Hello,

We sell household cleaning machines, and customers on upper floors keep asking how to clean the outside of their windows without leaning out. Please design a corded window cleaning robot for us. It clings to upright framed glass, finds its own way round the pane, sprays its own water and wipes with washable cloths. We plan on 60,000 a year.

It has to work on panes down to 400 x 400 mm and clean a square metre in 6 minutes or less. Without cord and rope it must fit the insert of our carton, 340 x 170 x 85 mm. It may weigh 1.4 kg at most with a full tank, because people hold it to the pane with one hand. It carries 50 ml of water and must wet the glass ahead of it whichever of its two ways it travels.

Power comes from our 24 V, 4 A adapter through a 5 m cord with a 5.5 x 2.1 mm barrel plug. Ordinary cleaning should take no more than 72 W. If the mains fails, the robot must stay on the glass for half an hour. Our 4 mm safety rope, 5 m long, is tied to it as well; reckon with 450 N on its attachment in a fall.

People start it with a button on the robot or with our 38 kHz infrared remote. The button must survive a thumb push of 50 N. Expect wet and dusty glass, and 5 to 40 °C.

Our factory and its regular suppliers cover metal pressing and die casting, plastics and rubber moulding, turning, milling and gear cutting, powder metal, sheet cutting, painting, circuit boards and final assembly. Catalogue parts are no problem.

Regards,
Product management

# The design

**What keeps it on the pane**

I expect about 1.16 kg dry, so 1.21 kg with water: 11.9 N of weight. Suction does the holding. With 3.0 kPa behind each pad, taken as acting on a circle of 120 mm because air leaks in at the rim, two pads give 2 x 0.0113 m² x 3,000 Pa = 68 N. While one pad slides, the other carries the weight alone on 34 N, which needs a friction coefficient of 11.9 / 34 = 0.35.

**Walking on the cloths**

Tracks round a fixed cloth would reach further into the corners. But they must grip glass that the robot has just wetted, they take up area that doesn't wipe, and the cloth only drags. Two turning pads use the same two motors to walk and to scrub: one disc is held on the glass, the body swings about it, then they swap.

The carton's width of 170 mm leaves room for pads of 149.6 mm, with their axes 150 mm apart, so they clear each other by 0.4 mm. The price is a corner that stays unwiped for 74.8 x (√2 - 1) = 31 mm along its diagonal.

With the body across the held axis, gravity asks for 11.9 N x 0.075 m = 0.89 N m. At a friction coefficient of 0.5 the held pad can pass at most 0.5 x 34 N x 0.04 m = 0.68 N m to the glass, and less while it also carries the weight. So the free disc spins against the swing on the way up and with it on the way down, and its drag then always takes part of gravity's torque. That leaves the held pad 0.21 N m, so √((11.9 / 17)² + (0.21 / 0.68)²) = 77 % of its grip is used, if wet glass gives the 0.5. The free disc itself needs the same 0.68 N m plus about 0.1 N m for its seal. I rate each drive at 1.15 N m, with a peak of 2.5 N m for a sticking cloth.

**A drive that lies flat and should lock**

An upright motor of 43 mm with its tags, on a planetary head of some 30 mm, would start at the disc's shoulder 14 mm off the glass and end near 87 mm, above the carton's 85 before any shell. So a 385 brushed motor lies parallel to the glass and drives a worm.

- The ratio is 35 x (32/12)² = 249, so 36 rpm at the disc is about 9,000 rpm at the motor.
- With friction of 0.08 the worm is about 50 % efficient, and two spur stages at 95 % leave 45 %. The motor gives 1.15 / (249 x 0.45) = 10.3 mN m.
- The worm's lead angle of 4.8° locks it above a friction of tan 4.8° x cos 20° = 0.079, which 0.08 barely clears. Holding without a brake is to be tested with the fan running; if it creeps, the angle must shrink.
- At peak, the last stage's teeth carry 2.5 / 0.0128 = 195 N. With a form factor of 0.3 that is 195 / (6 x 0.8 x 0.3) = 135 MPa, against some 200 MPa in fatigue for hardened sintered steel.

The worm wheel is phosphor bronze, because its teeth slide at 3.4 m/s. The worm is tempered steel. It overhangs the 2.3 mm motor shaft, which sees some 270 MPa at the motor's boss at peak, reversed at every turn. Whether it lasts is open until its maker states the fatigue strength; if that is too low, the worm needs a third bearing. Two flanged 8 x 16 x 5 bearings carry the output shaft, and share one bore that is cut in one pass after moulding.

**One fan for both pads**

Two fans would keep one pad's hold if the other leaked, but they add mass and share the same reserve of energy. One central fan sucks on a chamber common to both discs, and a pressure sensor on it warns of a leak. At 20,000 rpm a 70 mm impeller has a tip speed of 73 m/s. About half of density times speed squared, 6.4 kPa, gives 3.1 kPa, at an estimated 2.5 l/s. That needs 10.5 mN m from a brushless motor rated at 15.

Two hoods turn the exhaust over motor and boards. It carries damp and dust, so the boards need varnish, which isn't in the model yet. It leaves by 38 holes in the vent strips and 16 slots behind the pads, about 530 mm² in all, so at some 4.7 m/s.

**Pads that pull off by hand**

Each microfibre pad is drawn over a ring by a sewn elastic. Thirty pointed keys on the ring drop between 90 pointed dogs on the acetal disc at any angle, and six spring arms hold it. A narrow lip on the disc runs on a felt ring under the base, which seals the chamber with little drag.

**Water at every attitude**

The robot turns on the pane, so a tank with one low outlet would run dry in some positions. One wick runs from a piezo atomizer through the tank, round three posts, and on to a second atomizer. The nozzles sit at the waist, 52 mm either side of the centre line, where their spray passes between the pads. They lean outwards by 20°, and the one ahead wets the glass.

The tank's inside is 24.6 cm² x 21.5 mm, about 52 ml after posts and wick. Its filler lies behind a pad, which has to come off for filling.

**Supply, boards and leads**

The adapter and a 14.8 V, 1,200 mAh lithium pack meet through diodes. On the adapter the fan runs at 12.7 V. On the pack the controller is to slow it to 80 % of its speed, which takes some 10 V, so the hold stays even until the pack is empty. The pack feeds only the fan and the controls, and charges only when the robot isn't cleaning.

A main board and a fan board lie over the units; the button has its own small board. No wire crosses a turning joint. Power leads use 2 mm pitch plugs, the fan motor's phases a 3.96 mm one, and the button and receiver leads 1.5 mm ones with four and five pins, so supply, battery, fan, button and receiver can't be swapped. The two-pin motor and atomizer plugs can be, and a test at the end of the line has to find it. The cord passes a grommet and a clamp that squeezes it from 3.8 to 3 mm.

**Making 60,000 a year**

Base, shell, tank and fan housing are moulded in ABS with walls of 1.5 to 2.4 mm, drawn mostly straight along the robot's height. Gear cases are glass-filled PBT, and the impeller is glass-filled nylon with a welded shroud. Spur gears are sintered, output shafts cold headed, and felt and foam seals die cut. Cold heading and sewing aren't on the brief's list, so suppliers for them are still to be found. Motors, bearings, atomizers, battery and switches are bought.

The rope's knot bears on some 6 mm of wall in the base's tip. 450 N on the ring between 6 and 11 mm across is 7 MPa, and two ribs lead the pull to the chamber wall.

**Putting it together and opening it again**

Gearmotors, nozzles, fan unit and tank are built on the bench. The chamber cover goes on the base, then fan, gearmotors, tank, battery and boards, all from above. The shell is held 100 mm over the base while its two leads are plugged in, and six screws from below close it. Discs and pads come last. To change the battery, the pads and six screws come off, and a disc too if one of its spring arms stands in front of a screw.

**Check against the brief**

- Carton: met, 299.6 x 149.6 x 75 mm in 340 x 170 x 85 mm.
- Pane of 400 mm: the robot fits, as it spans at most 299.6 mm in any direction; its path there, by gyro and motor current, is to be tested.
- Mass: 1.21 kg of 1.4 kg is an estimate, to be weighed.
- 6 minutes a square metre: to be tested. Swings of 50° wipe a strip about 285 mm wide. Covering everything twice asks for some 15° a second, and the drive can do 215.
- 50 ml: just met, 52 ml when the tank is filled right up to its neck.
- Wetting ahead both ways: not met yet. Each side has its nozzle, but the spray's axis meets the glass 59 mm from the centre line, and the pads reach 74.8 mm, so only spray that spreads further lands ahead of them. From 52 mm out and 20.2 mm above the glass, the axis would have to lean by more than 48° to land ahead of the pads, and a sloping face that steep would cut through the seam of base and shell. Before release a new place and seat for the nozzles, with their tubes and wick, have to be worked out, which the model that follows doesn't have; the wetted width is then to be tested.
- 72 W: not shown in ordinary cleaning until it is measured, as the sum leaves only 5 W. If it takes more, the discs must turn slower. The fan takes 1.2 A, the discs 1.4 A and the rest 0.2 A, which is 67 W at 24 V. A pad against the frame takes 79 W and two 91 W for a moment, on paper within the adapter's 96 W.
- Half an hour without mains: met on paper with a new pack and a slowed fan, and to be tested with an aged one at 5 °C. At full speed the fan would empty a new pack at room temperature in 1.2 Ah / 2.3 A = 31 minutes. A pack that has lost a tenth of its capacity would miss the half hour, one at 5 °C might, and an older robot could drop on to its rope. So the controller has to slow the fan to 80 % of its speed on the pack, where the model still reckons with 2.3 A. At 0.8³ x 2.3 A = 1.2 A a new pack lasts 1.2 Ah / 1.2 A = 1 hour. Half the capacity lasts the half hour, which an aged pack at 5 °C has yet to show, and at rest on both pads the robot needs a friction coefficient of only 11.9 / (0.8² x 68) = 0.27.
- Cord and rope: to be cut to 5 m, as only short lengths are drawn; the plug is the 5.5 x 2.1 mm one asked for.
- Rope, 450 N: to be tested with a drop.
- Button, 50 N: its board sees 50 x 36 / 4 / 8.5 = 53 MPa, of some 300 for FR4, and its two screws 25 N each, about 1 MPa of shear in the ABS, which is safe; the switch is to be tested.
- Remote: to be tested. The 38 kHz receiver looks through the pane from behind a window in the underside, and coated glass may weaken the signal.
- Wet and dusty glass and 5 to 40 °C: to be tested. Grip on soaked glass is the weakest point, then a leak at one pad, which weakens both.

design.py (build123d, millimetres) builds the pieces and their assembly, and ends with product, the parts list, where each made piece names the folder of its shop programs. Its other words: bodies: what moves as one, the first standing still; joins: how the copies of a body hold; joints: a tree, each at 0 in the pose drawn; holds_by: the pair that keeps a setting, or hand, or load; stops: copies that meet at the end of a range; couples: gears, screws, belts and cables; cables: drawn only; order: each copy with the way it comes from, and how far; show: about six seconds of the product at work; stands: false if it is held, hung or bolted down; mounted: what a wall, door or bench holds; in_place: wound, tied or threaded where it sits; yearly: how many are made in a year; spec: the ratings, loads, sizes and flows of such a product; drives: what moves each axis; tools: tool points with their payload. Part 1 of 3:

FILE: design.py
"""Twin-disc window cleaning robot with two spray nozzles.

The robot's own frame: X along the body towards the button, Y across the waist, Z away from the glass, origin on the glass between the discs.
"""
import math
from functools import cache

from build123d import *


# On the window
LEAN = 45  # the long axis above the horizontal
HEIGHT_ON_WINDOW = 295  # the robot's middle above the floor

# Moulding practice
WALL = 2.4  # shell and base
THIN = 2  # inner housings
RIB = 1.4
DRAFT = 1
FINE_DRAFT = 0.6  # ribs, bores and gear cases
PLAY = 0.15
BOSS_D, PILOT_D, CLEAR_D = 6, 2.3, 3.2  # for ST2.9 tapping screws
SMALL_BOSS_D, SMALL_PILOT_D, SMALL_CLEAR_D = 4.8, 1.7, 2.4  # for ST2.2 tapping screws
PILOT_DEPTH, SMALL_PILOT_DEPTH = 8.2, 5.6
FOAM, FOAM_SQUEEZED = 2, 1.4  # gasket sheet, free and fitted
EAR_W, LOCATOR_H, LOCATOR_PLAY, LOCATOR_LEAD = 9, 1.2, 0.1, 12  # two ears of each unit slip over their bosses and locate it

# Plan of the body
DISC_X = 75
LOBE_X, LOBE_R, WAIST = 76.5, 72, 131
Z_UNDER, Z_RIM = 14, 28  # the base's underside, and its seam with the shell
Z_FLOOR = Z_UNDER + WALL
LAP_H, LAP_T, LAP_PLAY, LAP_DRAFT = 1.6, 1.15, 0.2, 2  # lap joint of shell and base

# Top shell: quarters of its three creases, and its two arched faces as (summit, radius along, radius across)
DECK_EDGE = [(0, 58.5), (35, 58.5), (68, 58.5), (96, 54), (114, 46.5), (128, 37), (137, 26), (141, 13), (142, 0)]
OVAL_FOOT = [(0, 42), (30, 42), (58, 42), (76, 40), (92, 33.5), (104, 23.5), (111, 10), (112.5, 0)]
OVAL_EDGE = [(0, 35), (30, 35), (57, 35), (73, 33), (86, 26), (96, 17), (101, 7), (102, 0)]
DECK, OVAL = (63, 1100, 600), (75, 900, 300)
SKIRT_BOW = 0.5  # 0 is a straight skirt, 1 one that starts upright
CREASE_R = 1.5
STATIONS = 14  # steps along a quarter of each lofted section
CORD_Z, CORD_HOLE_D, CORD_D, CORD_SLEEVE = 44, 8, 3.8, 8
CLAMP_X, CLAMP_PITCH, CLAMP_T, CLAMP_GAP, Z_CLAMP = -126, 12, 3, 3, 39.4  # squeezes the cord by a fifth
CLAMP_SCREWS = [(CLAMP_X, s * CLAMP_PITCH / 2) for s in (-1, 1)]
HOUSING_SCREWS = [(-128, -22), (-128, 22), (128, -22), (128, 22), (-27, 55), (31, -55.5)]
Z_POST, WELL_D, POST_WALL = 42, 6.6, 1.6  # hollow posts of the base
CLIPS_Y = (13, 22)  # clips under the roof pinch the button's lead, and keep it off the fan
ROOF_CLIPS = [*((x, CLIPS_Y[0]) for x in (-88, -58)), *((x, CLIPS_Y[1]) for x in (-19, 0, 19))]
CLIP_L, CLIP_PRONG, CLIP_H = 5, 1.3, 5

# Vent strips
STRIP_L, STRIP_CORNER, STRIP_WALL = 94, 2, 1.4
STRIP_OUTER, STRIP_INNER, STRIP_INNER_END = 45.3, 34.4, 36
STRIP_CROWN = [(33, 72.4), (37, 73.6), (41.5, 70.8), (44.2, 66.5), (46, 61.5)]  # (y, z) at its middle
STRIP_ARCH, STRIP_EDGE_R = 450, 1.2
VENT_D, VENT_PITCH, VENT_ROWS = 1.8, 5.5, [(42.2, 10), (40.8, 9)]  # each row's y and count
Z_NICHE = 58.5  # the floor that a strip stands on
VENT_SLOT, VENT_SLOT_Y = (52, 5.6), 40.2
PEG_X, PEG_Y, PEG_D, PEG_HEAD_D, PEG_HEAD_H = 38, 40, 2.6, 4.6, 1  # heat-staked pegs

# Button
BUTTON_X, BUTTON_L, BUTTON_W = 63, 33, 20.4
BUTTON_PROUD, BUTTON_WALL, BUTTON_GAP, BUTTON_FLANGE = 0.3, 1.4, 0.25, 1.3
BEZEL_W, BEZEL_DEPTH = 1.5, 0.5
Z_COLLAR = 68  # the button's flange stops under this guide
SWITCH_H, SWITCH_STROKE, SWITCH_PRELOAD = 5, 1.3, 0.45  # the preload holds the button up and takes the tolerances
SWITCH_TRAVEL = SWITCH_STROKE - SWITCH_PRELOAD
GLOW_SPOTS, GLOW_D, GLOW_WALL = [(BUTTON_X + 6.5, s * 15.5) for s in (-1, 1)], 4, 1  # two lamps glow through the white shell
Z_BUTTON_BOARD = 64.4  # its upper face
BUTTON_SCREWS = [(BUTTON_X, -18), (BUTTON_X, 18)]

# Base
BASE_EDGE_R, BASE_DRAFT = 7, 6
STEP_Y, STEP_H, SLOPE, SLOPE_L = 39, 1.5, 20, 88  # the sloping faces at the waist
NOZZLE_Y, NOZZLE_D, NOZZLE_PROUD, NOZZLE_CONE = 52, 19, 0.8, 23
WINDOW_AT, WINDOW_SIZE, WINDOW_T = (-20.2, -52.2), (17.4, 18.4), 1.1
RECEIVER_AT, RECEIVER_D, LAMP_AT, LAMP_D = (-17.2, -57.2), 4, (-18, -51.4), 3
SOCKET_WALL, Z_SOCKETS, LENS_H = 1.1, 28, 0.4
EYE_X, EYE_Z, EYE_D, ROPE_D, KNOT_D = -141.5, 22.5, 6, 4, 11  # the rope's eye in the tip, by the face that its knot bears on
EYE_MOUTH_R, EYE_BRIDGE_T, Z_EYE_BRIDGE, EYE_RIB_Y = 1.8, 2.9, 33.5, 7  # its rounded mouth, the wall that rises behind it inside the shell, and its two ribs
AIR_SLOT, AIR_PITCH = (2, 14), 4  # most of the fan's air and the buzzer's sound leave by slots behind the pads
AIR_GRIDS = [((65, -42), 5), ((115, 36), 3)]  # centre and count at the button end, and the same at the other
PORT_R = 20.5

# Air chamber
CHAMBER_R = 22
Z_COVER = 26  # underside of the chamber cover
Z_COVER_TOP = Z_COVER + THIN
Z_UNITS = Z_COVER_TOP + FOAM_SQUEEZED  # gear cases and fan housing stand here
Z_COVER_EAR = 23.5
COVER_R, GASKET_W = 26.5, 4
COVER_SCREWS = [(sx * x, sy * y) for x, y in ((33, 30.5), (100.5, 17)) for sx in (-1, 1) for sy in (-1, 1)]
COVER_LOCATORS = [COVER_SCREWS[0], COVER_SCREWS[3]]
TAP_AT = (-52, -11)  # pressure tap
SPIGOT_L, SPIGOT_STRETCH, BARB_STRETCH = 6, 1.12, 1.2  # how much a spigot and its barb widen the silicone tube
AIR_TUBE_D, AIR_TUBE_BORE, TAP_BORE = 5, 3, 1.3

# Discs, rings and pads
PAD_R, CLOTH, HEM_R = 74.8, 2.5, 64
ELASTIC_D = 2
RING_R, Z_RING_TOP, RING_FLOOR = PAD_R - CLOTH, 8.5, 2
RING_HOOP_R, RING_SPOKES, RING_SPOKE_W = 20, 12, 3
STUD_RADII, STUDS, STUD_D, STUD_H = (58, 67), 24, 2, 0.8  # these take the cloth round
DISC_R, Z_DISC_TOP = 54.5, 11.4
DISC_SPOKES, DISC_SPOKE_W = 6, 2.9
DOGS, KEYS, KEY_W, KEY_POINT, KEY_RADII = 90, 30, 1.6, 1.5, (49.8, 52.1)  # the ring's pointed keys find their way between the disc's pointed dogs at any angle
ARMS, ARM_R, ARM_T, ARM_H, ARM_L = 6, 56.3, 1.6, 3.5, 11.5  # spring arms that hold the ring: 17 N on, 26 N off
BARB_R, CATCH, Z_CATCH = 58, 0.65, 7
HUB_D, Z_HUB = 12.5, 6
COLLAR_R, COLLAR_W, FELT, FELT_SQUEEZED = 22, 1, 2, 1.8  # a narrow lip on soft felt: 14 N, which brakes the disc with 0.1 N m

# Disc gearmotor, about its output shaft
SPUR_M, PINION_Z, IDLER_Z, OUTPUT_Z, SHIFT, BACKLASH = 0.8, 12, 32, 32, 0.3, 0.16
WORM_M, WORM_Q, WHEEL_Z = 0.6, 12, 35
WORM_ANGLE = math.degrees(math.asin(1 / WORM_Q))  # under 5 degrees, so that it locks itself at rest
WORM_LEAD = math.pi * WORM_M / math.cos(math.radians(WORM_ANGLE))
WORM_R, WORM_L, WORM_NECK, WORM_START = WORM_M * WORM_Q / 2, 13, 2.5, 7.5
WORM_TIP_R, WORM_ROOT_R, WORM_BORE = WORM_R + WORM_M, WORM_R - 1.25 * WORM_M, 2.3
WORM_GROOVE, PRESSURE_ANGLE = 0.42, 20  # the groove's width at its root
WHEEL_R = WORM_LEAD * WHEEL_Z / (2 * math.pi)
IDLER_ANGLE, WHEEL_ANGLE = -42, -68
IDLER_AT = Vector(SPUR_M * (PINION_Z + OUTPUT_Z) / 2, 0).rotate(Axis.Z, IDLER_ANGLE)
WHEEL_AT = IDLER_AT + Vector(SPUR_M * (PINION_Z + IDLER_Z) / 2, 0).rotate(Axis.Z, WHEEL_ANGLE)
WHEEL_AHEAD = 15.5  # from the motor's face
Z_CASE_FLOOR = Z_UNITS + THIN
Z_WORM = Z_CASE_FLOOR + 7.1
MOTOR_AT = Vector(WHEEL_AT.X - WHEEL_AHEAD, WHEEL_AT.Y - WHEEL_R - WORM_R, Z_WORM)
Z_GEARS, OUTPUT_W, Z_IDLER_WHEEL, IDLER_W, WHEEL_W = 35.5, 6, 42, 4.7, 5
Z_WHEEL = Z_WORM - WHEEL_W / 2
Z_LID, THRUST_PAD, END_PLAY = 47.5, 0.6, 0.2
GEAR_ROOM = 1
PIN_D, PIN_L, Z_PINS = 3, 18, 31
BUSH_BORE, BUSH_SEAT, BUSH_L, BUSH_TIGHT = 3.04, 5, 10, 0.02  # seat H7; the mandrel that presses a bush in sizes its bore
SPLINE_PLAY = 0.04  # of the worm wheel round its pinion's teeth, for the retaining compound
BEARING_D, BEARING_OD, BEARING_W, INNER_RING_D, FLANGE_D, FLANGE_T = 8, 16, 5, 10.6, 18, 1.1  # F688-2RS
JOURNAL_D = BEARING_D - 0.01  # g6, so that the shaft slides through both bearings
Z_NOSE = 15.6
Z_BEARINGS = (Z_NOSE - FLANGE_T, Z_CASE_FLOOR + FLANGE_T - BEARING_W)
Z_SHAFT_COLLAR = Z_BEARINGS[1] + BEARING_W
Z_SHOULDER = Z_BEARINGS[0] - 0.25  # the disc stops here on the shaft, and leaves the bearings their end play
NOSE_D, SEAT_BORE, SEAT_STOCK = 20, 15.94, 0.2  # one bore for both bearings, cut in one pass after moulding
SHAFT_HEX, SHAFT_COLLAR_D, SHAFT_THREAD, SHAFT_THREAD_L, HEX_PLAY = 6.5, 10.4, 3, 8.5, 0.1
MOTOR_D, MOTOR_L, MOTOR_CAP, MOTOR_TAGS, MOTOR_BOSS_D, MOTOR_BOSS_H = 27.7, 37.8, 5.5, 5, 10, 2  # 385 can
MOTOR_SHAFT_D, MOTOR_SHAFT_L, MOTOR_SCREW_X, MOTOR_TAG_X = 2.3, 12.5, 8, 9.1
MOTOR_KNURL_D, MOTOR_KNURL_L = 2.4, 4  # it cuts into the worm's bore, behind a plain end that centres it
MOTOR_WALL, MOTOR_PILOT_PLAY, MOTOR_SCREW_HOLE = 2.5, 0.14, 2.8  # the motor is centred by its boss and screwed to this wall of the case
HEAD_POCKET, DRIVER_SLOT, Z_DRIVER_SLOTS = (5, 24), 6.8, 35.4  # room for the two screws, and the slots that the driver reaches them by; tongues of the lid close these
LID_SCREWS = [(-12.9, 12.9), (30.3, -17.6), (29.5, -40.5)]
CASE_FEET = [(31.5, 4), (38.5, -36), (-21.5, -8)]  # two on the base, which locate the case, the last on the chamber cover
LID_POSTS = [(-6, 7), (11, -18)]  # these carry the boards
CRADLE_X = 52  # rib under the motor's tail, against knocks

# Fan
IMPELLER_R, EYE_R, BLADES, BLADE_T, BLADE_SWEEP = 35, 11.5, 9, 1.1, 62
Z_SHROUD, SHROUD_T, BLADE_H, BACK_T = 31, 1.2, 5.5, 1.5
Z_BLADES = Z_SHROUD + SHROUD_T
TRIM_RADII, TRIM_H = (30, 32), 1  # the ring on the shroud that is cut away in balancing
VOLUTE_R, DUCT_L, DUCT_INNER, DUCT_OUTER, FAN_WALL = 38, 52, 33, 39.5, 1.8
Z_IMPELLER_HUB, IMPELLER_HUB_D = (33.5, 41), 8.5
INSERT_D, INSERT_BORE, INSERT_GROOVE = 5, 2.98, (1.1, 0.3)  # knurled brass in the hub
Z_FAN_TOP, Z_HOODS, SHUT_OFF = 43.5, 52.5, 3  # two hoods turn the air inwards, on to the fan's motor
FORK_X, FORK_Y, FORK_W, Z_FORKS, FORK_DEPTH = 10, 27.5, 6, 60.5, 6  # four forks pinch the leads that pass the fan
FAN_SCREWS = [(sx * 44, sy * 13) for sx in (-1, 1) for sy in (-1, 1)]
FAN_LOCATORS = [FAN_SCREWS[0], FAN_SCREWS[3]]
FAN_POSTS = [(sx * 27, sy * 13) for sx in (-1, 1) for sy in (-1, 1)]  # these carry the boards
FAN_MOUNTS = [Vector(0, 19.5).rotate(Axis.Z, a) for a in (0, 120, 240)]
Z_GROMMET, GROMMET_H, GROMMET_D, GROMMET_NECK, GROMMET_BORE = 50.5, 4.5, 9, 6, 4
SLEEVE_L, SLEEVE_FLANGE = 4, 0.5  # the screw tightens on the sleeve, and the rubber is squeezed by a sixth
FAN_FLANGE_T, FAN_BELL_D, FAN_BELL_H, FAN_TUBE_D, FAN_SHAFT_D = 1.5, 28, 13, 9, 3
FAN_COLLAR_D, FAN_COLLAR_H = 4.6, 0.8  # the impeller is pressed up to this collar on the shaft
Z_FAN_FLANGE = Z_GROMMET + (GROMMET_H - FAN_FLANGE_T) / 2

# Tank and nozzles
TANK_PLAN = [(40, 19), (116, 19), (116, 38), (88, 53), (60, 56.5), (29.5, 56.5), (29.5, 31.5)]
Z_TANK, Z_TANK_TOP, TANK_WALL, TANK_CORNER = 28.5, 51.5, 1.5, 3
FILLER_AT, FILLER_BORE, Z_FILLER = (37, 48.5), 7.5, 16.8
FILLER_HOLE_D, FILLER_COLLAR_D = 11, 14.4  # the base's collar round the neck; a gasket on it keeps spilt water out
PLUG_HEAD, PLUG_TAB, PLUG_TIGHT, PLUG_L = (11, 2.4), (15.5, 7, 1.2), 0.3, 6  # the tab: its reach, its width and the rib that the fingers pinch
TETHER_Y, TETHER_D, TETHER_L, TETHER_BARB_D = 11.5, 2.4, 18, 3.5  # the stem slides in a hole of the base, and its barb keeps the plug
TANK_SCREWS, Z_TANK_FEET = [(66, 45), (104, 35)], 19
TUBE_D, TUBE_BORE, TUBE_BEND, OUTLET_BORE, Z_OUTLETS = 7, 5, 11, 3.7, 47.2
WICK_D, WICK_POST_D, WICK_RIBS = 3, 3, 3  # one wick runs from atomizer to atomizer, and round the tank, so that it lies in the water at every attitude
BREATHER_AT, BREATHER_D, MEMBRANE_D, MEMBRANE_T = (110, 27), 1.5, 8, 0.3  # in the end that is uppermost on the window
OUTLET_Y, OUTLET_X = 49, 46  # the outlets in the tank's end and in its side
WICK_TURNS = [(86, OUTLET_Y), (111, 35.5), (111, 24), (OUTLET_X, 24)]  # round a post at each but the last
ATOMIZER_D, ATOMIZER_T = 16, 0.8
SEAL_D, SEAL_BORE, SEAL_H, SEAL_SQUEEZE, LEAD_NOTCH = 17.8, 11, 3.2, 0.4, 2.2
NOZZLE_FLOOR, NOZZLE_RIM, CUP_T, CUP_EAR = 1.4, 5.7, 1.5, (14.5, 2)
SPRAY_HOLE_D, SPRAY_MOUTH_D = 5, 6.5

# Battery
BATTERY, BATTERY_AT = (57, 29, 28), (-75, -41.8)
Z_BATTERY = Z_FLOOR + FOAM_SQUEEZED
BATTERY_RIBS, BATTERY_PAD, BATTERY_PLAY = (-15, 15), (44, 22), 0.4

# Boards
BOARD_T, Z_BOARD = 1.6, 53
MAIN_BOARD = (-94, -22.5, -26, 26)  # x from, x to, y from, y to
FAN_BOARD = (22.5, 74, -17.5, 17.5)
BUTTON_BOARD = (BUTTON_X - 10, BUTTON_X + 10, -22, 22)
BOARD_CORNER, BOARD_HOLE_D = 3, 2.7
SOCKET_SERIES = {  # top entry: pitch, length beyond the end pins, width, height, top of the plug
    "PH": (2, 3.9, 4.5, 6, 8),  # JST PH, for power
    "ZH": (1.5, 3, 3.5, 4.5, 5.6),  # JST ZH, for signals: no power plug goes into it
}
SENSOR_SIZE = (7, 7, 4)
SOCKETS = {  # centre, series and pins, turn; J1 to J9 on the main board, J11 on the fan driver
    "J1": ((-84, -7), ("PH", 4), 90),  # supply, two pins a pole
    "J2": ((-64, -21.5), ("PH", 5), 0),  # battery, two pins a pole
    "J3": ((-47, 21.5), ("PH", 6), 0),  # fan driver, two pins a pole
    "J4": ((-68, 21.5), ("PH", 2), 0),  # motor A
    "J5": ((-34.5, -21.5), ("PH", 2), 0),  # motor B
    "J6": ((-60, 21.5), ("PH", 2), 0),  # atomizer at +Y
    "J7": ((-42, -21.5), ("PH", 2), 0),  # atomizer at -Y
    "J8": ((-84, 5), ("ZH", 4), 90),  # button board
    "J9": ((-51.5, -21.5), ("ZH", 5), 0),  # receiver and lamp, each with its own ground
    "J11": ((38, 12.5), ("PH", 6), 0),  # from the main board
}
PHASES_AT, PHASE_PITCH, PHASE_SETBACK = (50, 0), 3.96, 4  # J12 on the fan driver, by its middle pin: JST VH, side entry, facing the fan
PHASE_SOCKET, PHASE_PLUG_L, PHASE_POST, PHASE_POST_Z, PHASE_HOLE_D = (3.2, 11.8, 8.5), 13, (7.5, 1.14), 4, 1.7
BUTTON_PAD_PITCH = 2
BUTTON_PADS = [(BUTTON_X - 7.5, 13 + BUTTON_PAD_PITCH * k) for k in range(4)]
WIRE_D, FINE_WIRE_D, Z_WIRES, WIRE_LANE = 1.2, 0.8, 66.9, 29.5  # the leads arch over their plugs at this height, and drop beside the board
PHASE_WIRE_D = 1.6

ON_END = (Align.CENTER, Align.CENTER, Align.MIN)
HANGING = (Align.CENTER, Align.CENTER, Align.MAX)
TAN_SLOPE = math.tan(math.radians(SLOPE))
HALF_TURNS = [Rot(0, 0, 0), Rot(0, 0, 180)]
DRIVES = [Rot(0, 0, 180) * Pos(DISC_X, 0), Pos(DISC_X, 0)]  # disc A at the cord end, disc B
NOZZLES = [turn * Pos(0, NOZZLE_Y, Z_UNDER + STEP_H + (NOZZLE_Y - STEP_Y) * TAN_SLOPE) * Rot(SLOPE, 0, 0) for turn in HALF_TURNS]


def spot(place, point):
    """Where a point of a unit lies once the unit is placed."""
    return (place * Pos(*point)).position


def xy(point):
    return tuple(point)[:2]


def post(at, root, tip, d, draft=DRAFT):
    """A round post or core pin along Z, d across at its tip and wider at its root."""
    h = abs(tip - root)
    plane = Plane((*xy(at), root), z_dir=(0, 0, tip - root))
    return Solid.make_cone(d / 2 + h * math.tan(math.radians(draft)), d / 2, h, plane) if draft else Solid.make_cylinder(d / 2, h, plane)


def rod(at, z0, z1, d):
    return post(at, z0, z1, d, 0)


def pilot(at, mouth, floor, d):
    """A cored hole with the least draft, d across halfway down."""
    return post(at, mouth, floor, d - abs(floor - mouth) * math.tan(math.radians(FINE_DRAFT)), FINE_DRAFT)


def block(x0, x1, y0, y1, z0, z1):
    return Solid.make_box(x1 - x0, y1 - y0, z1 - z0, Plane((x0, y0, z0)))


def tapered(sketch, root, tip, draft=DRAFT):
    """The sketch, laid at the height root and drawn to the height tip; it narrows on the way by its draft."""
    with BuildPart() as prism:
        extrude(sketch.moved(Pos(0, 0, root)), tip - root, dir=(0, 0, 1))
        sides = [f for f in prism.faces() if abs(f.normal_at().Z) < 0.01]
    return prism.part.solid().draft(sides, Plane((0, 0, root), z_dir=(0, 0, tip - root)), draft)


def oblong(at, length, width, radius=0.0):
    with BuildSketch() as plan:
        with Locations(xy(at)):
            if radius >= min(length, width) / 2:
                SlotOverall(max(length, width), min(length, width), rotation=90 * (width > length))
            elif radius:
                RectangleRounded(length, width, radius)
            else:
                Rectangle(length, width)
    return plan.sketch


def turned(profile):
    """A solid of revolution about Z from (radius, z) corners."""
    with BuildPart() as solid:
        with BuildSketch(Plane.XZ):
            with BuildLine():
                Polyline(*profile, close=True)
            make_face()
        revolve(axis=Axis.Z)
    return solid.part


def spigot(root, tube_bore, barbed=False):
    """A spigot for a silicone tube, from the height root to SPIGOT_L. Only one that lies in a mould's parting can have a barb."""
    neck, r = SPIGOT_L - 2, tube_bore * SPIGOT_STRETCH / 2
    barb = [(r, neck - 0.4), (tube_bore * BARB_STRETCH / 2, neck)] if barbed else [(r, neck + 1)]
    return turned([(0, root), (r + 0.07, root), *barb, (r - 0.15, SPIGOT_L), (0, SPIGOT_L)])


def locator(at, z):
    """A collar under an ear, whose flared mouth slips over the boss that the ear lies on."""
    return post(at, z, z - LOCATOR_H, EAR_W - 0.2).cut(post(at, z - LOCATOR_H, z, BOSS_D + LOCATOR_PLAY, LOCATOR_LEAD))


def level(shape, z):
    """The edges of a shape that lie at one height."""
    return ShapeList(e for e in shape.edges() if abs(e.bounding_box().min.Z - z) < 0.01 and abs(e.bounding_box().max.Z - z) < 0.01)


# ---------------------------------------------------------------- shell and trim

def body_plan(inset=0.0):
    """Two lobes, joined by the hollow arcs of the waist."""
    waist_r = (LOBE_X ** 2 + (WAIST / 2) ** 2 - LOBE_R ** 2) / (2 * LOBE_R - WAIST)
    x, y = xy(Vector(LOBE_X, 0) + Vector(-LOBE_X, WAIST / 2 + waist_r).normalized() * (LOBE_R - inset))
    tip, waist = LOBE_X + LOBE_R - inset, WAIST / 2 - inset
    with BuildSketch() as plan:
        with BuildLine():
            for s in (1, -1):
                ThreePointArc((s * x, -s * y), (s * tip, 0), (s * x, s * y))
                ThreePointArc((s * x, s * y), (0, s * waist), (-s * x, s * y))
        make_face()
    return plan.sketch


def arch_z(arch, x, y):
    summit, along, across = arch
    return summit - along + math.sqrt((along - across + math.sqrt(across ** 2 - y ** 2)) ** 2 - x ** 2)


def crease(quarter, arch):
    """A quarter of one of the shell's creases, from the waist to the tip, laid on an arched face."""
    curve = Edge.make_spline([Vector(x, y) for x, y in quarter], [(1, 0, 0), (0, -1, 0)])
    return [Vector(p.X, p.Y, arch_z(arch, p.X, p.Y)) for p in curve.positions([k / STATIONS for k in range(STATIONS + 1)])]


def under_arch(arch, depth=0.0, half_l=160, half_w=80):
    """All that lies under a face that is arched both ways, or depth below it."""
    summit, along, across = arch
    r, centre = across - depth, summit - across
    edge = centre + math.sqrt(r * r - half_w ** 2)
    with BuildSketch(Plane.YZ) as section:
        with BuildLine():
            ThreePointArc((-half_w, edge), (0, centre + r), (half_w, edge))
            Polyline((half_w, edge), (half_w, 0), (-half_w, 0), (-half_w, edge))
        make_face()
    return arched(section.sketch, summit, along, half_l)


def arched(section, summit, radius, half_l):
    axis, angle = Axis((0, 0, summit - radius), (0, 1, 0)), math.degrees(math.asin(half_l / (radius - summit)))
    return Solid.revolve(section.face().rotate(axis, -angle), 2 * angle, axis)


def flank_point(low, high, z, bow):
    """The point at height z on a flank that rises from low to high, and how far it leans there."""
    t = (z - low.Z) / (high.Z - low.Z)
    run = Vector(high.X - low.X, high.Y - low.Y)
    return Vector(low.X, low.Y, z) + run * ((1 - bow) * t + bow * t * t), run * ((1 - bow + 2 * bow * t) / (high.Z - low.Z))


def flank(lower, upper, levels, bow, depth):
    """A loft that passes through two creases, or depth inside them."""
    sections, knots = [], list(range(STATIONS + 1))
    for z in levels:
        points, leans = zip(*(flank_point(low, high, z, bow) for low, high in zip(lower, upper)))
        ways = [Vector(1, 0), *((b - a).normalized() for a, b in zip(points, points[2:])), Vector(0, -1)]
        inward = [way.cross(Vector(0, 0, 1)) for way in ways]
        points = [p + n * depth * math.hypot(1, lean.dot(n)) for p, n, lean in zip(points, inward, leans)]
        ends = [ways[0] * (points[1] - points[0]).length, ways[-1] * (points[-1] - points[-2]).length]
        quarters = []
        for sx, sy in ((1, 1), (1, -1), (-1, -1), (-1, 1)):
            flip = lambda vectors, sign: [Vector(sign * sx * v.X, sign * sy * v.Y, v.Z) for v in vectors][::sx * sy]
            quarters.append(Edge.make_spline(flip(points, 1), flip(ends, sx * sy), parameters=knots, scale=False))
        sections.append(Wire(quarters))
    return Solid.make_loft(sections)


@cache
def rim():
    """A quarter of the shell's rim, from the waist to the tip."""
    outline = body_plan().face().outer_wire()
    waist = outline.param_at_point((0, WAIST / 2, 0))
    way = math.copysign(1, outline.tangent_at(waist).X)
    return [outline.position_at((waist + way * k / (4 * STATIONS)) % 1) + Vector(0, 0, Z_RIM) for k in range(STATIONS + 1)]


@cache
def shell_form(depth=0.0):
    """The shell as a solid lump: its outside, or what lies depth inside it."""
    low, high = Z_RIM - bool(depth), DECK[0] + 1
    skirt = flank(rim(), crease(DECK_EDGE, DECK), [low + (high - low) * k / 3 for k in range(4)], SKIRT_BOW, depth)
    oval = flank(crease(OVAL_FOOT, DECK), crease(OVAL_EDGE, OVAL), (DECK[0] - 10, OVAL[0] + 1), 0, depth)
    with BuildPart() as form:
        add(skirt.intersect(under_arch(DECK, depth)))
        add(oval.intersect(under_arch(OVAL, depth)))
        if not depth:
            creases = [e for e in form.edges() if e.length > 100 and e.bounding_box().min.Z > Z_RIM + 1]
            fillet(creases, CREASE_R)
    return form.part


def cord_seat():
    """Where the cord leaves the tip of the skirt: its Z points out of the wall."""
    at, lean = flank_point(rim()[-1], crease(DECK_EDGE, DECK)[-1], CORD_Z, SKIRT_BOW)
    return Plane((-at.X, 0, at.Z), x_dir=(0, 1, 0), z_dir=(-1, 0, -lean.X))


def cord_hole(reach):
    """Along the body, as its side core draws, to reach outside the middle of the wall."""
    middle = cord_seat().origin - cord_seat().z_dir * WALL / 2
    return Solid.make_cylinder(CORD_HOLE_D / 2, reach + 2 * WALL, Plane(middle + Vector(2 * WALL, 0, 0), z_dir=(-1, 0, 0)))


def strip_plan(grow=0.0):
    x = STRIP_L / 2 + grow
    with BuildSketch() as plan:
        with BuildLine():
            ThreePointArc((-x, STRIP_INNER_END - grow), (0, STRIP_INNER - grow), (x, STRIP_INNER_END - grow))
            Polyline((x, STRIP_INNER_END - grow), (x, STRIP_OUTER + grow), (-x, STRIP_OUTER + grow), (-x, STRIP_INNER_END - grow))
        make_face()
        fillet(plan.vertices(), max(STRIP_CORNER + grow, 0.8))
    return plan.sketch


def niche_plan(grow):
    return oblong((0, (STRIP_INNER + STRIP_OUTER) / 2), STRIP_L + 2 * grow, STRIP_OUTER - STRIP_INNER + 2 * grow, STRIP_CORNER + grow / 2)


def button_plan(grow=0.0):
    return oblong((BUTTON_X, 0), BUTTON_L + 2 * grow, BUTTON_W + 2 * grow, BUTTON_W)


def make_top_shell():
    top, niche_under = OVAL[0] + 1, Z_NICHE - THIN
    z_ribs = Z_BATTERY + BATTERY[2] + FOAM_SQUEEZED
    with BuildPart() as room:  # the inside, less all that hangs from the roof
        add(shell_form(WALL))
        add(tapered(body_plan(LAP_T), Z_RIM - 1, Z_RIM + LAP_H + 0.2, LAP_DRAFT))
        add([post(at, DECK[0], Z_POST, BOSS_D, FINE_DRAFT) for at in HOUSING_SCREWS], mode=Mode.SUBTRACT)
        add([post(at, top, Z_BUTTON_BOARD, SMALL_BOSS_D) for at in BUTTON_SCREWS], mode=Mode.SUBTRACT)
        add(tapered(button_plan(BUTTON_GAP + BEZEL_W + 0.6), top, Z_COLLAR), mode=Mode.SUBTRACT)
        add([tapered(niche_plan(THIN + 0.2), top, niche_under, FINE_DRAFT).moved(turn) for turn in HALF_TURNS], mode=Mode.SUBTRACT)
        add([tapered(oblong((BATTERY_AT[0] + x, BATTERY_AT[1] - 5), RIB + 0.3, BATTERY_PAD[1] / 2), DECK[0], z_ribs, FINE_DRAFT) for x in BATTERY_RIBS], mode=Mode.SUBTRACT)
        for x, y in ROOF_CLIPS:
            roof, reach = arch_z(OVAL, x, y) - WALL, FINE_WIRE_D + CLIP_PRONG / 2
            add([tapered(oblong((x, y + s * reach), CLIP_L, CLIP_PRONG), roof + WALL / 2, roof - CLIP_H, FINE_DRAFT) for s in (-1, 1)], mode=Mode.SUBTRACT)
        add([post(at, DECK[0], Z_CLAMP, BOSS_D, FINE_DRAFT) for at in CLAMP_SCREWS], mode=Mode.SUBTRACT)
        add(tapered(oblong((CLAMP_X, 0), THIN, CLAMP_PITCH - BOSS_D / 2), DECK[0], Z_CLAMP + CLAMP_GAP, FINE_DRAFT), mode=Mode.SUBTRACT)  # the cord's saddle
        add([pilot(at, Z_POST - 1, arch_z(DECK, *at) - WALL - 0.6, PILOT_D) for at in HOUSING_SCREWS])
        add([pilot(at, Z_CLAMP - 1, arch_z(DECK, *at) - WALL - 0.6, PILOT_D) for at in CLAMP_SCREWS])
        add([post(at, Z_COLLAR + 1, arch_z(OVAL, *at) - GLOW_WALL, GLOW_D) for at in GLOW_SPOTS])
        add([pilot(at, Z_BUTTON_BOARD - 1, Z_BUTTON_BOARD + SMALL_PILOT_DEPTH, SMALL_PILOT_D) for at in BUTTON_SCREWS])
    with BuildPart() as niche:  # the seat of a vent strip, with its air slot and peg holes
        add(tapered(strip_plan(PLAY), Z_NICHE, top, -FINE_DRAFT))
        extrude(oblong((0, VENT_SLOT_Y), *VENT_SLOT, 2).moved(Pos(0, 0, Z_NICHE)), -THIN - 0.5)
        add([rod((x, PEG_Y), Z_NICHE, niche_under - 0.5, PEG_D + 0.2) for x in (-PEG_X, PEG_X)])
    with BuildPart() as opening:  # the button's opening, in a shallow bezel
        add(tapered(button_plan(BUTTON_GAP + BEZEL_W), top, Z_COLLAR))
        add(under_arch(OVAL, BEZEL_DEPTH), mode=Mode.SUBTRACT)
        add(tapered(button_plan(BUTTON_GAP), Z_COLLAR - 0.5, top - 0.5, FINE_DRAFT))
    with BuildPart() as shell:
        add(shell_form())
        add(room.part, mode=Mode.SUBTRACT)
        add([opening.part, *(niche.part.moved(turn) for turn in HALF_TURNS)], mode=Mode.SUBTRACT)
        add(cord_hole(2 * WALL), mode=Mode.SUBTRACT)
    return shell.part


def make_cord_clamp():
    with BuildPart() as clamp:
        add(tapered(oblong((CLAMP_X, 0), BOSS_D + 1, CLAMP_PITCH + BOSS_D + 1, BOSS_D), Z_CLAMP, Z_CLAMP - CLAMP_T))
        add([rod(at, Z_CLAMP, Z_CLAMP - CLAMP_T, CLEAR_D) for at in CLAMP_SCREWS], mode=Mode.SUBTRACT)
    return clamp.part


def strip_form(depth=0.0):
    """A vent strip as a solid lump: its outside, or what lies depth inside it."""
    crown = Edge.make_spline([Vector(y, z) for y, z in STRIP_CROWN])
    points = [crown.position_at(k / 8) + crown.tangent_at(k / 8).cross(Vector(0, 0, 1)) * depth for k in range(9)]
    with BuildSketch(Plane.YZ) as section:
        with BuildLine():
            Spline(*points)
            Polyline(points[-1], (points[-1].X, Z_NICHE - 5), (points[0].X, Z_NICHE - 5), points[0])
        make_face()
    with BuildPart() as form:
        add(tapered(strip_plan(-depth), Z_NICHE - bool(depth), OVAL[0], FINE_DRAFT))
        add(arched(section.sketch, OVAL[0], STRIP_ARCH, STRIP_L / 2 + 2), mode=Mode.INTERSECT)
        if not depth:
            fillet(form.faces().sort_by(Axis.Z)[-1].edges(), STRIP_EDGE_R)
    return form.part


def make_vent_strip(staked=True):
    under = Z_NICHE - THIN
    tail = 0 if staked else PEG_HEAD_H * (PEG_HEAD_D / PEG_D) ** 2
    with BuildPart() as pegs:
        for x in (-PEG_X, PEG_X):
            add(post((x, PEG_Y), OVAL[0], Z_NICHE, PEG_D + 0.6))
        add(strip_form(STRIP_WALL / 2), mode=Mode.INTERSECT)
    with BuildPart() as strip:
        add(strip_form())
        add(strip_form(STRIP_WALL), mode=Mode.SUBTRACT)
        add(pegs.part)
        for x in (-PEG_X, PEG_X):
            add(rod((x, PEG_Y), Z_NICHE, under - tail, PEG_D))
            if staked:
                add(rod((x, PEG_Y), under, under - PEG_HEAD_H, PEG_HEAD_D))
        for y, count in VENT_ROWS:
            with Locations((0, y, Z_NICHE)), GridLocations(VENT_PITCH, 0, count, 1):
                Cylinder(VENT_D / 2, OVAL[0] - Z_NICHE, align=ON_END, mode=Mode.SUBTRACT)
    return strip.part


def make_button():
    foot = Z_COLLAR - BUTTON_FLANGE
    with BuildPart() as hollow:
        add(tapered(button_plan(-BUTTON_WALL), foot, OVAL[0], FINE_DRAFT))
        add(under_arch(OVAL, BUTTON_WALL - BUTTON_PROUD), mode=Mode.INTERSECT)
        add(post((BUTTON_X, 0), OVAL[0], Z_BUTTON_BOARD + SWITCH_H - SWITCH_PRELOAD, 3), mode=Mode.SUBTRACT)  # the stem that presses the switch
    with BuildPart() as button:
        add(tapered(button_plan(), Z_COLLAR, OVAL[0] + 1, FINE_DRAFT))
        add(under_arch(OVAL, -BUTTON_PROUD), mode=Mode.INTERSECT)
        fillet(button.faces().filter_by(GeomType.PLANE, reverse=True).sort_by(SortBy.AREA)[-1].edges(), 0.6)
        extrude(button_plan(BUTTON_FLANGE).moved(Pos(0, 0, foot)), BUTTON_FLANGE)
        add(hollow.part, mode=Mode.SUBTRACT)
    return button.part


def make_pad():
    """Microfibre cloth, drawn over the ring."""
    top = Z_RING_TOP + CLOTH
    with BuildPart() as pad:
        with BuildSketch(Plane.XZ) as section:
            Rectangle(PAD_R, top, align=(Align.MIN, Align.MIN))
            fillet(section.vertices().group_by(Axis.X)[-1], CLOTH + 1)
            with BuildSketch(mode=Mode.PRIVATE) as room:
                with Locations((0, CLOTH)):
                    Rectangle(RING_R, Z_RING_TOP - CLOTH, align=(Align.MIN, Align.MIN))
                fillet(room.vertices().group_by(Axis.X)[-1], 1)
            add(room.sketch, mode=Mode.SUBTRACT)
            with Locations((0, CLOTH)):
                Rectangle(HEM_R, top, align=(Align.MIN, Align.MIN), mode=Mode.SUBTRACT)
        revolve(axis=Axis.Z)
    return pad.part


def make_pad_elastic():
    """Sewn under tension into the pad's hem, it draws the cloth in behind the ring."""
    with BuildPart() as elastic:
        with Locations((0, 0, Z_RING_TOP + CLOTH / 2)):
            Torus(HEM_R - ELASTIC_D / 4, ELASTIC_D / 2)
    return elastic.part


# ---------------------------------------------------------------- base and air chamber

def slope_z(y, depth=0.0):
    """The height of the waist's sloping face, or of what lies depth behind it."""
    return Z_UNDER + STEP_H + (abs(y) - STEP_Y) * TAN_SLOPE + depth / math.cos(math.radians(SLOPE))


def under_slope(depth=0.0):
    """What lies outside the +Y sloping face, or outside a face depth behind it."""
    y0, y1 = STEP_Y - 10, LOBE_R + 10
    with BuildPart() as wedge:
        with BuildSketch(Plane.YZ):
            Polygon((y0, 0), (y1, 0), (y1, slope_z(y1, depth)), (y0, slope_z(y0, depth)), align=None)
        extrude(amount=SLOPE_L, both=True)
    return wedge.part


def scoop(depth):
    """The hollow that the sloping face makes in the base's underside."""
    width = LOBE_R + 5 - STEP_Y
    with BuildPart() as hollow:
        add(tapered(oblong((0, STEP_Y + width / 2), SLOPE_L + 2 * depth, width + 2 * depth + 0.6, 5 + depth), Z_UNDER - 1, Z_RIM + 5, BASE_DRAFT))
        add(under_slope(depth), mode=Mode.INTERSECT)
    return hollow.part


@cache
def base_form(depth=0.0):
    """The base as a solid lump: its outside, or what lies depth inside it."""
    with BuildPart() as form:
        add(tapered(body_plan(depth), Z_RIM, Z_UNDER + depth, BASE_DRAFT))
        fillet(level(form.part, Z_UNDER + depth), BASE_EDGE_R - depth)
        add([scoop(depth).moved(turn) for turn in HALF_TURNS], mode=Mode.SUBTRACT)
    return form.part


def chamber_plan(radius):
    return oblong((0, 0), 2 * (DISC_X + radius), 2 * radius, radius)


def window_plan(grow=0.0):
    return oblong(WINDOW_AT, WINDOW_SIZE[0] + 2 * grow, WINDOW_SIZE[1] + 2 * grow, 2.5 + grow)


def sockets_plan(grow=0.0):
    """Round the receiver's and the lamp's sockets."""
    with BuildSketch() as plan:
        with BuildLine(mode=Mode.PRIVATE) as path:
            Line(RECEIVER_AT, LAMP_AT)
        SlotArc(path.line.edge(), RECEIVER_D + 2 * (SOCKET_WALL + grow))
    return plan.sketch


def nozzle_screw(place):
    return spot(place, (-CUP_EAR[0], CUP_EAR[1], NOZZLE_RIM + CUP_T / 2))


def rope_eye(reach):
    """It opens outwards, as its side core draws, into a rounded mouth."""
    r, face, bend = EYE_D / 2, LOBE_X + LOBE_R + EYE_X - 0.8, EYE_MOUTH_R
    with BuildPart() as eye:
        with BuildSketch(Plane.XZ):
            with BuildLine():
                Polyline((r + 0.1, face - bend), (r, -0.5), (0, -0.5), (0, reach), (r + bend + 0.3, reach), (r + bend, face))
                TangentArc((r + 0.1, face - bend), (r + bend, face), tangent=(0.03, 1))
            make_face()
        revolve(axis=Axis.Z)
    return eye.part.moved(Location(Plane((EYE_X, 0, EYE_Z), z_dir=(-1, 0, 0))))


def eye_frame():
    """What bears the 450 N of a fall: the eye's thick wall, its bridge, and ribs that run down to the air chamber and across to the screw posts."""
    end, width, low = -DISC_X - CHAMBER_R, 2 * EYE_RIB_Y + THIN, Z_COVER_EAR - 1
    post_x, post_y = HOUSING_SCREWS[1]
    across = post_y - WELL_D / 2 - POST_WALL / 2 - EYE_RIB_Y
    with BuildPart() as frame:
        add([tapered(oblong(((EYE_X - 1 + end) / 2, s * EYE_RIB_Y), end - EYE_X + 1, THIN + 0.2), Z_UNDER, Z_EYE_BRIDGE, FINE_DRAFT) for s in (-1, 1)])
        with BuildSketch(Plane.XZ):
            Polygon((EYE_X, Z_EYE_BRIDGE), (end, low), (end, Z_EYE_BRIDGE), align=None)
        extrude(amount=width, both=True, mode=Mode.SUBTRACT)
        add(tapered(oblong((EYE_X - 5, 0), 10, width + 0.2), Z_UNDER, Z_RIM - 0.2, FINE_DRAFT))
        add(tapered(oblong((EYE_X - EYE_BRIDGE_T / 2, 0), EYE_BRIDGE_T, width + 0.2), Z_UNDER, Z_EYE_BRIDGE, FINE_DRAFT))
        add([tapered(oblong((post_x, s * (EYE_RIB_Y + across / 2)), THIN, across), Z_UNDER, Z_RIM - 1, FINE_DRAFT) for s in (-1, 1)])
    return frame.part


def make_base():
    wall_top = Z_COVER - FOAM_SQUEEZED
    feet = [spot(drive, at) for drive in DRIVES for at in CASE_FEET[:2]]
    bx, by = BATTERY_AT
    with BuildPart() as inside:  # all that stands on the floor
        add(tapered(chamber_plan(CHAMBER_R + THIN), Z_UNDER, wall_top))
        add(tapered(chamber_plan(CHAMBER_R), wall_top, Z_UNDER), mode=Mode.SUBTRACT)
        add([post(at, Z_UNDER, Z_COVER_EAR, BOSS_D) for at in COVER_SCREWS])
        add([post(at, Z_UNDER, Z_UNITS, BOSS_D) for at in feet])
        add([post(at, Z_UNDER, Z_POST, WELL_D + 2 * POST_WALL) for at in HOUSING_SCREWS])
        add([post(at, Z_UNDER, Z_TANK_FEET, WELL_D + 2 * POST_WALL) for at in TANK_SCREWS])
        add(eye_frame())
        add(post(FILLER_AT, Z_UNDER, Z_TANK - FOAM_SQUEEZED, FILLER_COLLAR_D))
        for turn, place in zip(HALF_TURNS, NOZZLES):
            cradle = tapered(oblong((CRADLE_X, MOTOR_AT.Y), RIB + 0.3, MOTOR_D - 8), Z_UNDER, Z_WORM - MOTOR_D / 2 + 3, FINE_DRAFT)
            motor = Solid.make_cylinder(MOTOR_D / 2 + 0.2, DISC_X, Plane((0, MOTOR_AT.Y, Z_WORM), z_dir=(1, 0, 0)))
            add(cradle.cut(motor).moved(turn))
            add(post(nozzle_screw(place), Z_UNDER, Z_RIM + 2, SMALL_BOSS_D).intersect(under_slope(NOZZLE_RIM).moved(turn)))
        for s in (-1, 1):  # the battery's cradle
            add(tapered(oblong((bx + s * (BATTERY[0] / 2 + BATTERY_PLAY + RIB / 2), by), RIB + 0.2, BATTERY[1] / 2), Z_UNDER, Z_RIM, FINE_DRAFT))
            add(tapered(oblong((bx, by + s * (BATTERY[1] / 2 + BATTERY_PLAY + RIB / 2)), BATTERY[0] / 4, RIB + 0.2), Z_UNDER, Z_COVER_EAR + 1.5, FINE_DRAFT))
        for x, y in HOUSING_SCREWS[2:4]:  # ribs from the chamber to the posts at the far tip
            start = Vector(math.copysign(DISC_X, x), 0)
            way = Vector(x, y) - start
            reach = way.length - WELL_D / 2 - POST_WALL / 2 - CHAMBER_R - THIN / 2
            rib = oblong((CHAMBER_R + THIN / 2 + reach / 2, 0), reach, RIB + 0.2).moved(Pos(start) * Rot(0, 0, math.degrees(math.atan2(way.Y, way.X))))
            add(tapered(rib, Z_UNDER, Z_FLOOR + 4, FINE_DRAFT))
    with BuildPart() as room:
        add(base_form(WALL))
        add(inside.part, mode=Mode.SUBTRACT)
    with BuildPart() as base:
        add(base_form())
        add(room.part, mode=Mode.SUBTRACT)
        add(inside.part.intersect(block(-2 * DISC_X, 2 * DISC_X, -LOBE_R, LOBE_R, Z_RIM, Z_POST)))
        add(lap())
        for at in HOUSING_SCREWS:
            add([post(at, Z_UNDER - 1, Z_POST - THIN, WELL_D), rod(at, Z_POST - THIN, Z_POST, CLEAR_D)], mode=Mode.SUBTRACT)
        for at in TANK_SCREWS:
            add([post(at, Z_UNDER - 1, Z_TANK_FEET - THIN, WELL_D), rod(at, Z_TANK_FEET - THIN, Z_TANK_FEET, CLEAR_D)], mode=Mode.SUBTRACT)
        add([pilot(at, Z_COVER_EAR, Z_COVER_EAR - PILOT_DEPTH, PILOT_D) for at in COVER_SCREWS], mode=Mode.SUBTRACT)
        add([pilot(at, Z_UNITS, Z_FLOOR, PILOT_D) for at in feet], mode=Mode.SUBTRACT)
        add([post((x, 0), Z_FLOOR + 1, Z_UNDER - 1, 2 * PORT_R) for x in (-DISC_X, DISC_X)], mode=Mode.SUBTRACT)
        add(rope_eye(12), mode=Mode.SUBTRACT)
        with BuildSketch(Plane.XY.offset(Z_UNDER)):
            for (x, y), count in AIR_GRIDS:
                with Locations((x, y), (-x, -y)), GridLocations(AIR_PITCH, 0, count, 1):
                    SlotOverall(*AIR_SLOT[::-1], rotation=90)
        extrude(amount=WALL, mode=Mode.SUBTRACT)
        add(post(FILLER_AT, Z_RIM, Z_UNDER, FILLER_HOLE_D), mode=Mode.SUBTRACT)
        add(post((FILLER_AT[0], FILLER_AT[1] + TETHER_Y), Z_RIM, Z_UNDER, TETHER_D), mode=Mode.SUBTRACT)
        for place in NOZZLES:
            add(nozzle_cone(0.05, -1, WALL + 0.5).moved(place), mode=Mode.SUBTRACT)
            at = nozzle_screw(place)
            add(pilot(at, Z_RIM + 2, slope_z(at.Y, 1), SMALL_PILOT_D), mode=Mode.SUBTRACT)
        add(tapered(window_plan(0.1), Z_UNDER, Z_RIM).intersect(under_slope(WINDOW_T + 0.05).moved(HALF_TURNS[1])), mode=Mode.SUBTRACT)
        add(tapered(sockets_plan(0.5), Z_RIM, Z_UNDER), mode=Mode.SUBTRACT)
    return base.part

def lap():
    """The base's lip, which stands inside the shell's rim."""
    with BuildPart() as lip:
        add(tapered(body_plan(LAP_T + LAP_PLAY), Z_RIM, Z_RIM + LAP_H, LAP_DRAFT))
        add(tapered(body_plan(WALL), Z_RIM, Z_RIM + LAP_H, -DRAFT), mode=Mode.SUBTRACT)
    return lip.part


def nozzle_cone(grow, z0, z1):
    """The seat of a nozzle: it opens wider than the face slopes, so that the base's core leaves it."""
    r0, r1 = (NOZZLE_D / 2 + grow + z * math.tan(math.radians(NOZZLE_CONE)) for z in (z0, z1))
    return turned([(0, z0), (r0, z0), (r1, z1), (0, z1)])


def fan_plan(grow=0.0):
    """The fan's round volute with its two ducts."""
    with BuildSketch() as plan:
        Circle(VOLUTE_R + grow)
        RectangleRounded(DUCT_L + 2 * grow, 2 * (DUCT_OUTER + grow), 2.5 + grow)
        fillet(ShapeList(v for v in plan.vertices() if abs(v.Y) < VOLUTE_R - 5), 4 - grow)
    return plan.sketch


def cover_bosses():
    return FAN_SCREWS + [xy(spot(drive, CASE_FEET[2])) for drive in DRIVES]


def make_chamber_cover():
    ear_d = WELL_D + 2 * POST_WALL
    with BuildPart() as cover:
        with BuildSketch(Plane.XY.offset(Z_COVER)):
            add(chamber_plan(COVER_R))
            add(fan_plan(GASKET_W - 1))
            for x, y in COVER_SCREWS:
                with BuildLine(mode=Mode.PRIVATE) as arm:
                    Line((x, y), (max(-DISC_X, min(x, DISC_X)), 0))
                SlotArc(arm.line.edge(), ear_d + 0.4)
        extrude(amount=THIN)
        add([post(at, Z_COVER, Z_COVER_EAR, ear_d) for at in COVER_SCREWS])
        add([locator(at, Z_COVER_EAR) for at in COVER_LOCATORS])
        add([post(at, Z_COVER_TOP, Z_UNITS, BOSS_D) for at in cover_bosses()])
        add([post(at, Z_COVER, Z_UNITS - PILOT_DEPTH - RIB, BOSS_D - 0.4) for at in cover_bosses()])
        add(post((0, 0), Z_COVER_TOP, Z_BLADES - 0.6, 2 * EYE_R - 1.2))  # the inlet ring reaches into the impeller's eye
        add(spigot(0, AIR_TUBE_BORE).moved(Pos(*TAP_AT, Z_COVER_TOP)))
        add(post((0, 0), Z_COVER, Z_BLADES, 2 * (EYE_R - 0.6 - RIB)), mode=Mode.SUBTRACT)
        fillet(level(cover.part, Z_COVER).filter_by(GeomType.CIRCLE).filter_by(lambda e: e.arc_center.X ** 2 + e.arc_center.Y ** 2 < 1 and e.radius < EYE_R), 1.5)
        add(rod(TAP_AT, Z_COVER, Z_COVER_TOP + SPIGOT_L, TAP_BORE), mode=Mode.SUBTRACT)
        add([rod((x, 0), Z_COVER, Z_COVER_TOP, NOSE_D + 0.8) for x in (-DISC_X, DISC_X)], mode=Mode.SUBTRACT)
        add([post(at, Z_COVER_TOP, Z_COVER_EAR + THIN, WELL_D) for at in COVER_SCREWS], mode=Mode.SUBTRACT)
        add([rod(at, Z_COVER_EAR, Z_COVER, CLEAR_D) for at in COVER_SCREWS], mode=Mode.SUBTRACT)
        add([pilot(at, Z_UNITS, Z_UNITS - PILOT_DEPTH, PILOT_D) for at in cover_bosses()], mode=Mode.SUBTRACT)
    return cover.part


def cut_ring(outer, inner, thickness):
    with BuildPart() as ring:
        with BuildSketch():
            add(outer)
            add(inner, mode=Mode.SUBTRACT)
        extrude(amount=thickness)
    return ring.part


def round_plan(d):
    with BuildSketch() as plan:
        Circle(d / 2)
    return plan.sketch


def make_chamber_gasket():
    return cut_ring(chamber_plan(CHAMBER_R + GASKET_W - 1), chamber_plan(CHAMBER_R - 1), FOAM)


def make_fan_gasket():
    return cut_ring(fan_plan(GASKET_W - 1), fan_plan(-1), FOAM)


def make_filler_gasket():
    return cut_ring(round_plan(FILLER_COLLAR_D + 0.6), round_plan(FILLER_HOLE_D - 0.4), FOAM)


def make_nose_gasket():
    return cut_ring(round_plan(NOSE_D + 1 + 2 * GASKET_W), round_plan(NOSE_D + 1), FOAM)


def make_disc_seal():  # soft wool felt of 0.18 g/cm3, SAE F-10
    return cut_ring(round_plan(2 * (COLLAR_R + COLLAR_W + 2)), round_plan(2 * (COLLAR_R - 1)), FELT)


def make_battery_pad():
    with BuildPart() as pad:
        extrude(oblong((0, 0), *BATTERY_PAD, 2), FOAM)
    return pad.part


# ---------------------------------------------------------------- discs

def sector(profile, start, length):
    """A length of a ring's section, measured on the arms' radius."""
    section = Face(Wire.make_polygon([(r, 0, z) for r, z in profile]))
    return Solid.revolve(section, math.degrees(length / ARM_R), Axis.Z).rotate(Axis.Z, math.degrees(start / ARM_R))


def pointed_key(r0, r1, root, tip):
    """A radial blade on +X, from the height root to a ridge at the height tip."""
    shoulder = tip - math.copysign(KEY_POINT, tip - root)
    lean = abs(shoulder - root) * math.tan(math.radians(FINE_DRAFT))
    with BuildPart() as key:
        with BuildSketch(Plane.YZ.offset(r0)):
            Polygon((-KEY_W / 2 - lean, root), (KEY_W / 2 + lean, root), (KEY_W / 2, shoulder), (0, tip), (-KEY_W / 2, shoulder), align=None)
        extrude(amount=r1 - r0, dir=(1, 0, 0))
        add(tapered(oblong(((r0 + r1) / 2, 0), r1 - r0, 2 * KEY_W), root, tip, FINE_DRAFT), mode=Mode.INTERSECT)
    return key.part


def make_disc():
    seat, under, seal = CLOTH + RING_FLOOR, Z_DISC_TOP - THIN, Z_UNDER - FELT_SQUEEZED
    inner, outer, low, high = ARM_R - ARM_T / 2, ARM_R + ARM_T / 2, seat + 0.2, seat + 0.2 + ARM_H
    root, barb = 2, 3
    with BuildPart() as arm:
        add(sector([(DISC_R - 0.5, low), (outer, low), (outer, high), (DISC_R - 0.5, high)], -root, 2 * root))
        add(sector([(inner, low), (outer, low), (outer, high), (inner, high)], root, ARM_L + barb / 2))
        add(sector([(outer, low), (BARB_R, Z_CATCH - 0.6), (BARB_R, Z_CATCH), (outer, Z_CATCH)], root + ARM_L - barb / 2, barb))
    with BuildPart() as disc:
        add(turned([(COLLAR_R, under), (COLLAR_R, seal), (COLLAR_R + COLLAR_W, seal), (COLLAR_R + COLLAR_W + 0.5, Z_DISC_TOP), (DISC_R - 1.1, Z_DISC_TOP),
                    (DISC_R - 0.1, Z_DISC_TOP - 1), (DISC_R, Z_CATCH), (DISC_R - 0.05, seat), (DISC_R - THIN, seat), (DISC_R - THIN - 0.2, under)]))
        add([arm.part.rotate(Axis.Z, 360 * k / ARMS) for k in range(ARMS)])
        add(post((0, 0), Z_DISC_TOP, Z_HUB, HUB_D))
        add(post((0, 0), Z_DISC_TOP, Z_SHOULDER, INNER_RING_D - 0.4))
        for reach, width in ((COLLAR_R + 4, DISC_SPOKE_W), (DISC_R - 1.5, KEY_W)):  # spokes, which run on as ribs
            spoke = tapered(oblong(((HUB_D / 3 + reach) / 2, 0), reach - HUB_D / 3, width), Z_DISC_TOP, Z_HUB + 0.5)
            add([spoke.rotate(Axis.Z, 30 + 360 * k / DISC_SPOKES) for k in range(DISC_SPOKES)])
        with BuildSketch(Plane.XY.offset(Z_HUB)):
            RegularPolygon((SHAFT_HEX + HEX_PLAY) / 2, 6, major_radius=False)
        extrude(amount=Z_SHOULDER - Z_HUB, mode=Mode.SUBTRACT)
        dog = pointed_key(KEY_RADII[0] - 0.3, DISC_R - THIN / 2, under, low)
        add([dog.rotate(Axis.Z, 360 * (k + 0.5) / DOGS) for k in range(DOGS)])
    return disc.part


def make_pad_ring():
    """The disc's rim seals on its floor, and the disc's arms snap under its bead, whose ramp of 45 degrees lets go again."""
    seat, bore, bead = CLOTH + RING_FLOOR, BARB_R + 2 * PLAY, BARB_R - CATCH
    ledge, top = KEY_RADII[0] - 0.5, Z_CATCH + 2
    with BuildPart() as ring:
        add(turned([(ledge, CLOTH), (RING_R, CLOTH), (RING_R - 0.1, Z_RING_TOP), (RING_R - 1.7, Z_RING_TOP), (RING_R - 1.8, seat),
                    (bore + 1.4, seat), (bore + 1.3, top), (BARB_R, top), (bead, Z_CATCH + CATCH + 0.2), (bead, Z_CATCH + CATCH),
                    (bore, Z_CATCH - 2 * PLAY), (bore, seat), (ledge, seat)]))
        fillet([level(ring.part, z).sort_by(SortBy.LENGTH)[-1] for z in (CLOTH, Z_RING_TOP)], 1)
        with BuildSketch(Plane.XY.offset(CLOTH)):  # the grid that carries the cloth against the suction
            with PolarLocations((ledge + RING_HOOP_R) / 2, RING_SPOKES):
                Rectangle(ledge - RING_HOOP_R + 2, RING_SPOKE_W)
            Circle(RING_HOOP_R + RING_SPOKE_W / 2)
            Circle(RING_HOOP_R - RING_SPOKE_W / 2, mode=Mode.SUBTRACT)
        extrude(amount=RING_FLOOR)
        key = pointed_key(*KEY_RADII, seat, Z_DISC_TOP - THIN - 0.2)  # inside the disc's rim, so that the seal is unbroken
        add([key.rotate(Axis.Z, 360 * k / KEYS) for k in range(KEYS)])
        for radius in STUD_RADII:
            with Locations((0, 0, CLOTH)), PolarLocations(radius, STUDS):
                Cone(STUD_D / 4, STUD_D / 2, STUD_H, align=HANGING)
    return ring.part


# ---------------------------------------------------------------- disc gearmotor

def gear_plan(module, teeth, shift=0.0, helix=0.0):
    """Involute teeth, the first one on +X."""
    slant, involute = math.cos(math.radians(helix)), lambda a: math.tan(a) - a
    normal = math.radians(PRESSURE_ANGLE)
    pitch, angle = module * teeth / 2 / slant, math.atan(math.tan(normal) / slant)
    base, tip, root = pitch * math.cos(angle), pitch + module * (1 + shift), pitch - module * (1.25 - shift)
    half = (math.pi / 2 + 2 * shift * math.tan(normal)) / teeth - BACKLASH / (4 * pitch)
    start = max(base, root)
    side = [(r, half + involute(angle) - involute(math.acos(base / r))) for r in (start, start + 0.4 * (tip - start), tip)]
    edges, step = [], 2 * math.pi / teeth
    for k in range(teeth):
        at = lambda r, a: Vector(r * math.cos(k * step + a), r * math.sin(k * step + a))
        foot = side[0][1]
        edges += [Edge.make_three_point_arc(*(at(r, s * a) for r, a in side)) for s in (-1, 1)]
        edges += [Edge.make_three_point_arc(at(tip, -side[2][1]), at(tip, 0), at(tip, side[2][1])), Edge.make_three_point_arc(at(root, foot), at(root, step / 2), at(root, step - foot))]
        if start > root:
            edges += [Edge.make_line(at(root, s * foot), at(start, s * foot)) for s in (-1, 1)]
    face = Face(Wire(edges))
    return face if face.normal_at().Z > 0 else -face


def tip_r(teeth):
    return SPUR_M * (teeth / 2 + 1 - SHIFT)


def make_output_gear():
    with BuildPart() as gear:
        with BuildSketch(Plane.XY.offset(Z_GEARS)):
            add(gear_plan(SPUR_M, OUTPUT_Z, -SHIFT))
            bore = RegularPolygon((SHAFT_HEX + HEX_PLAY) / 2, 6, major_radius=False, mode=Mode.SUBTRACT)
            with PolarLocations(bore.radius - 0.3, 6):  # relieved corners
                Circle(0.6, mode=Mode.SUBTRACT)
        extrude(amount=OUTPUT_W)
    return gear.part
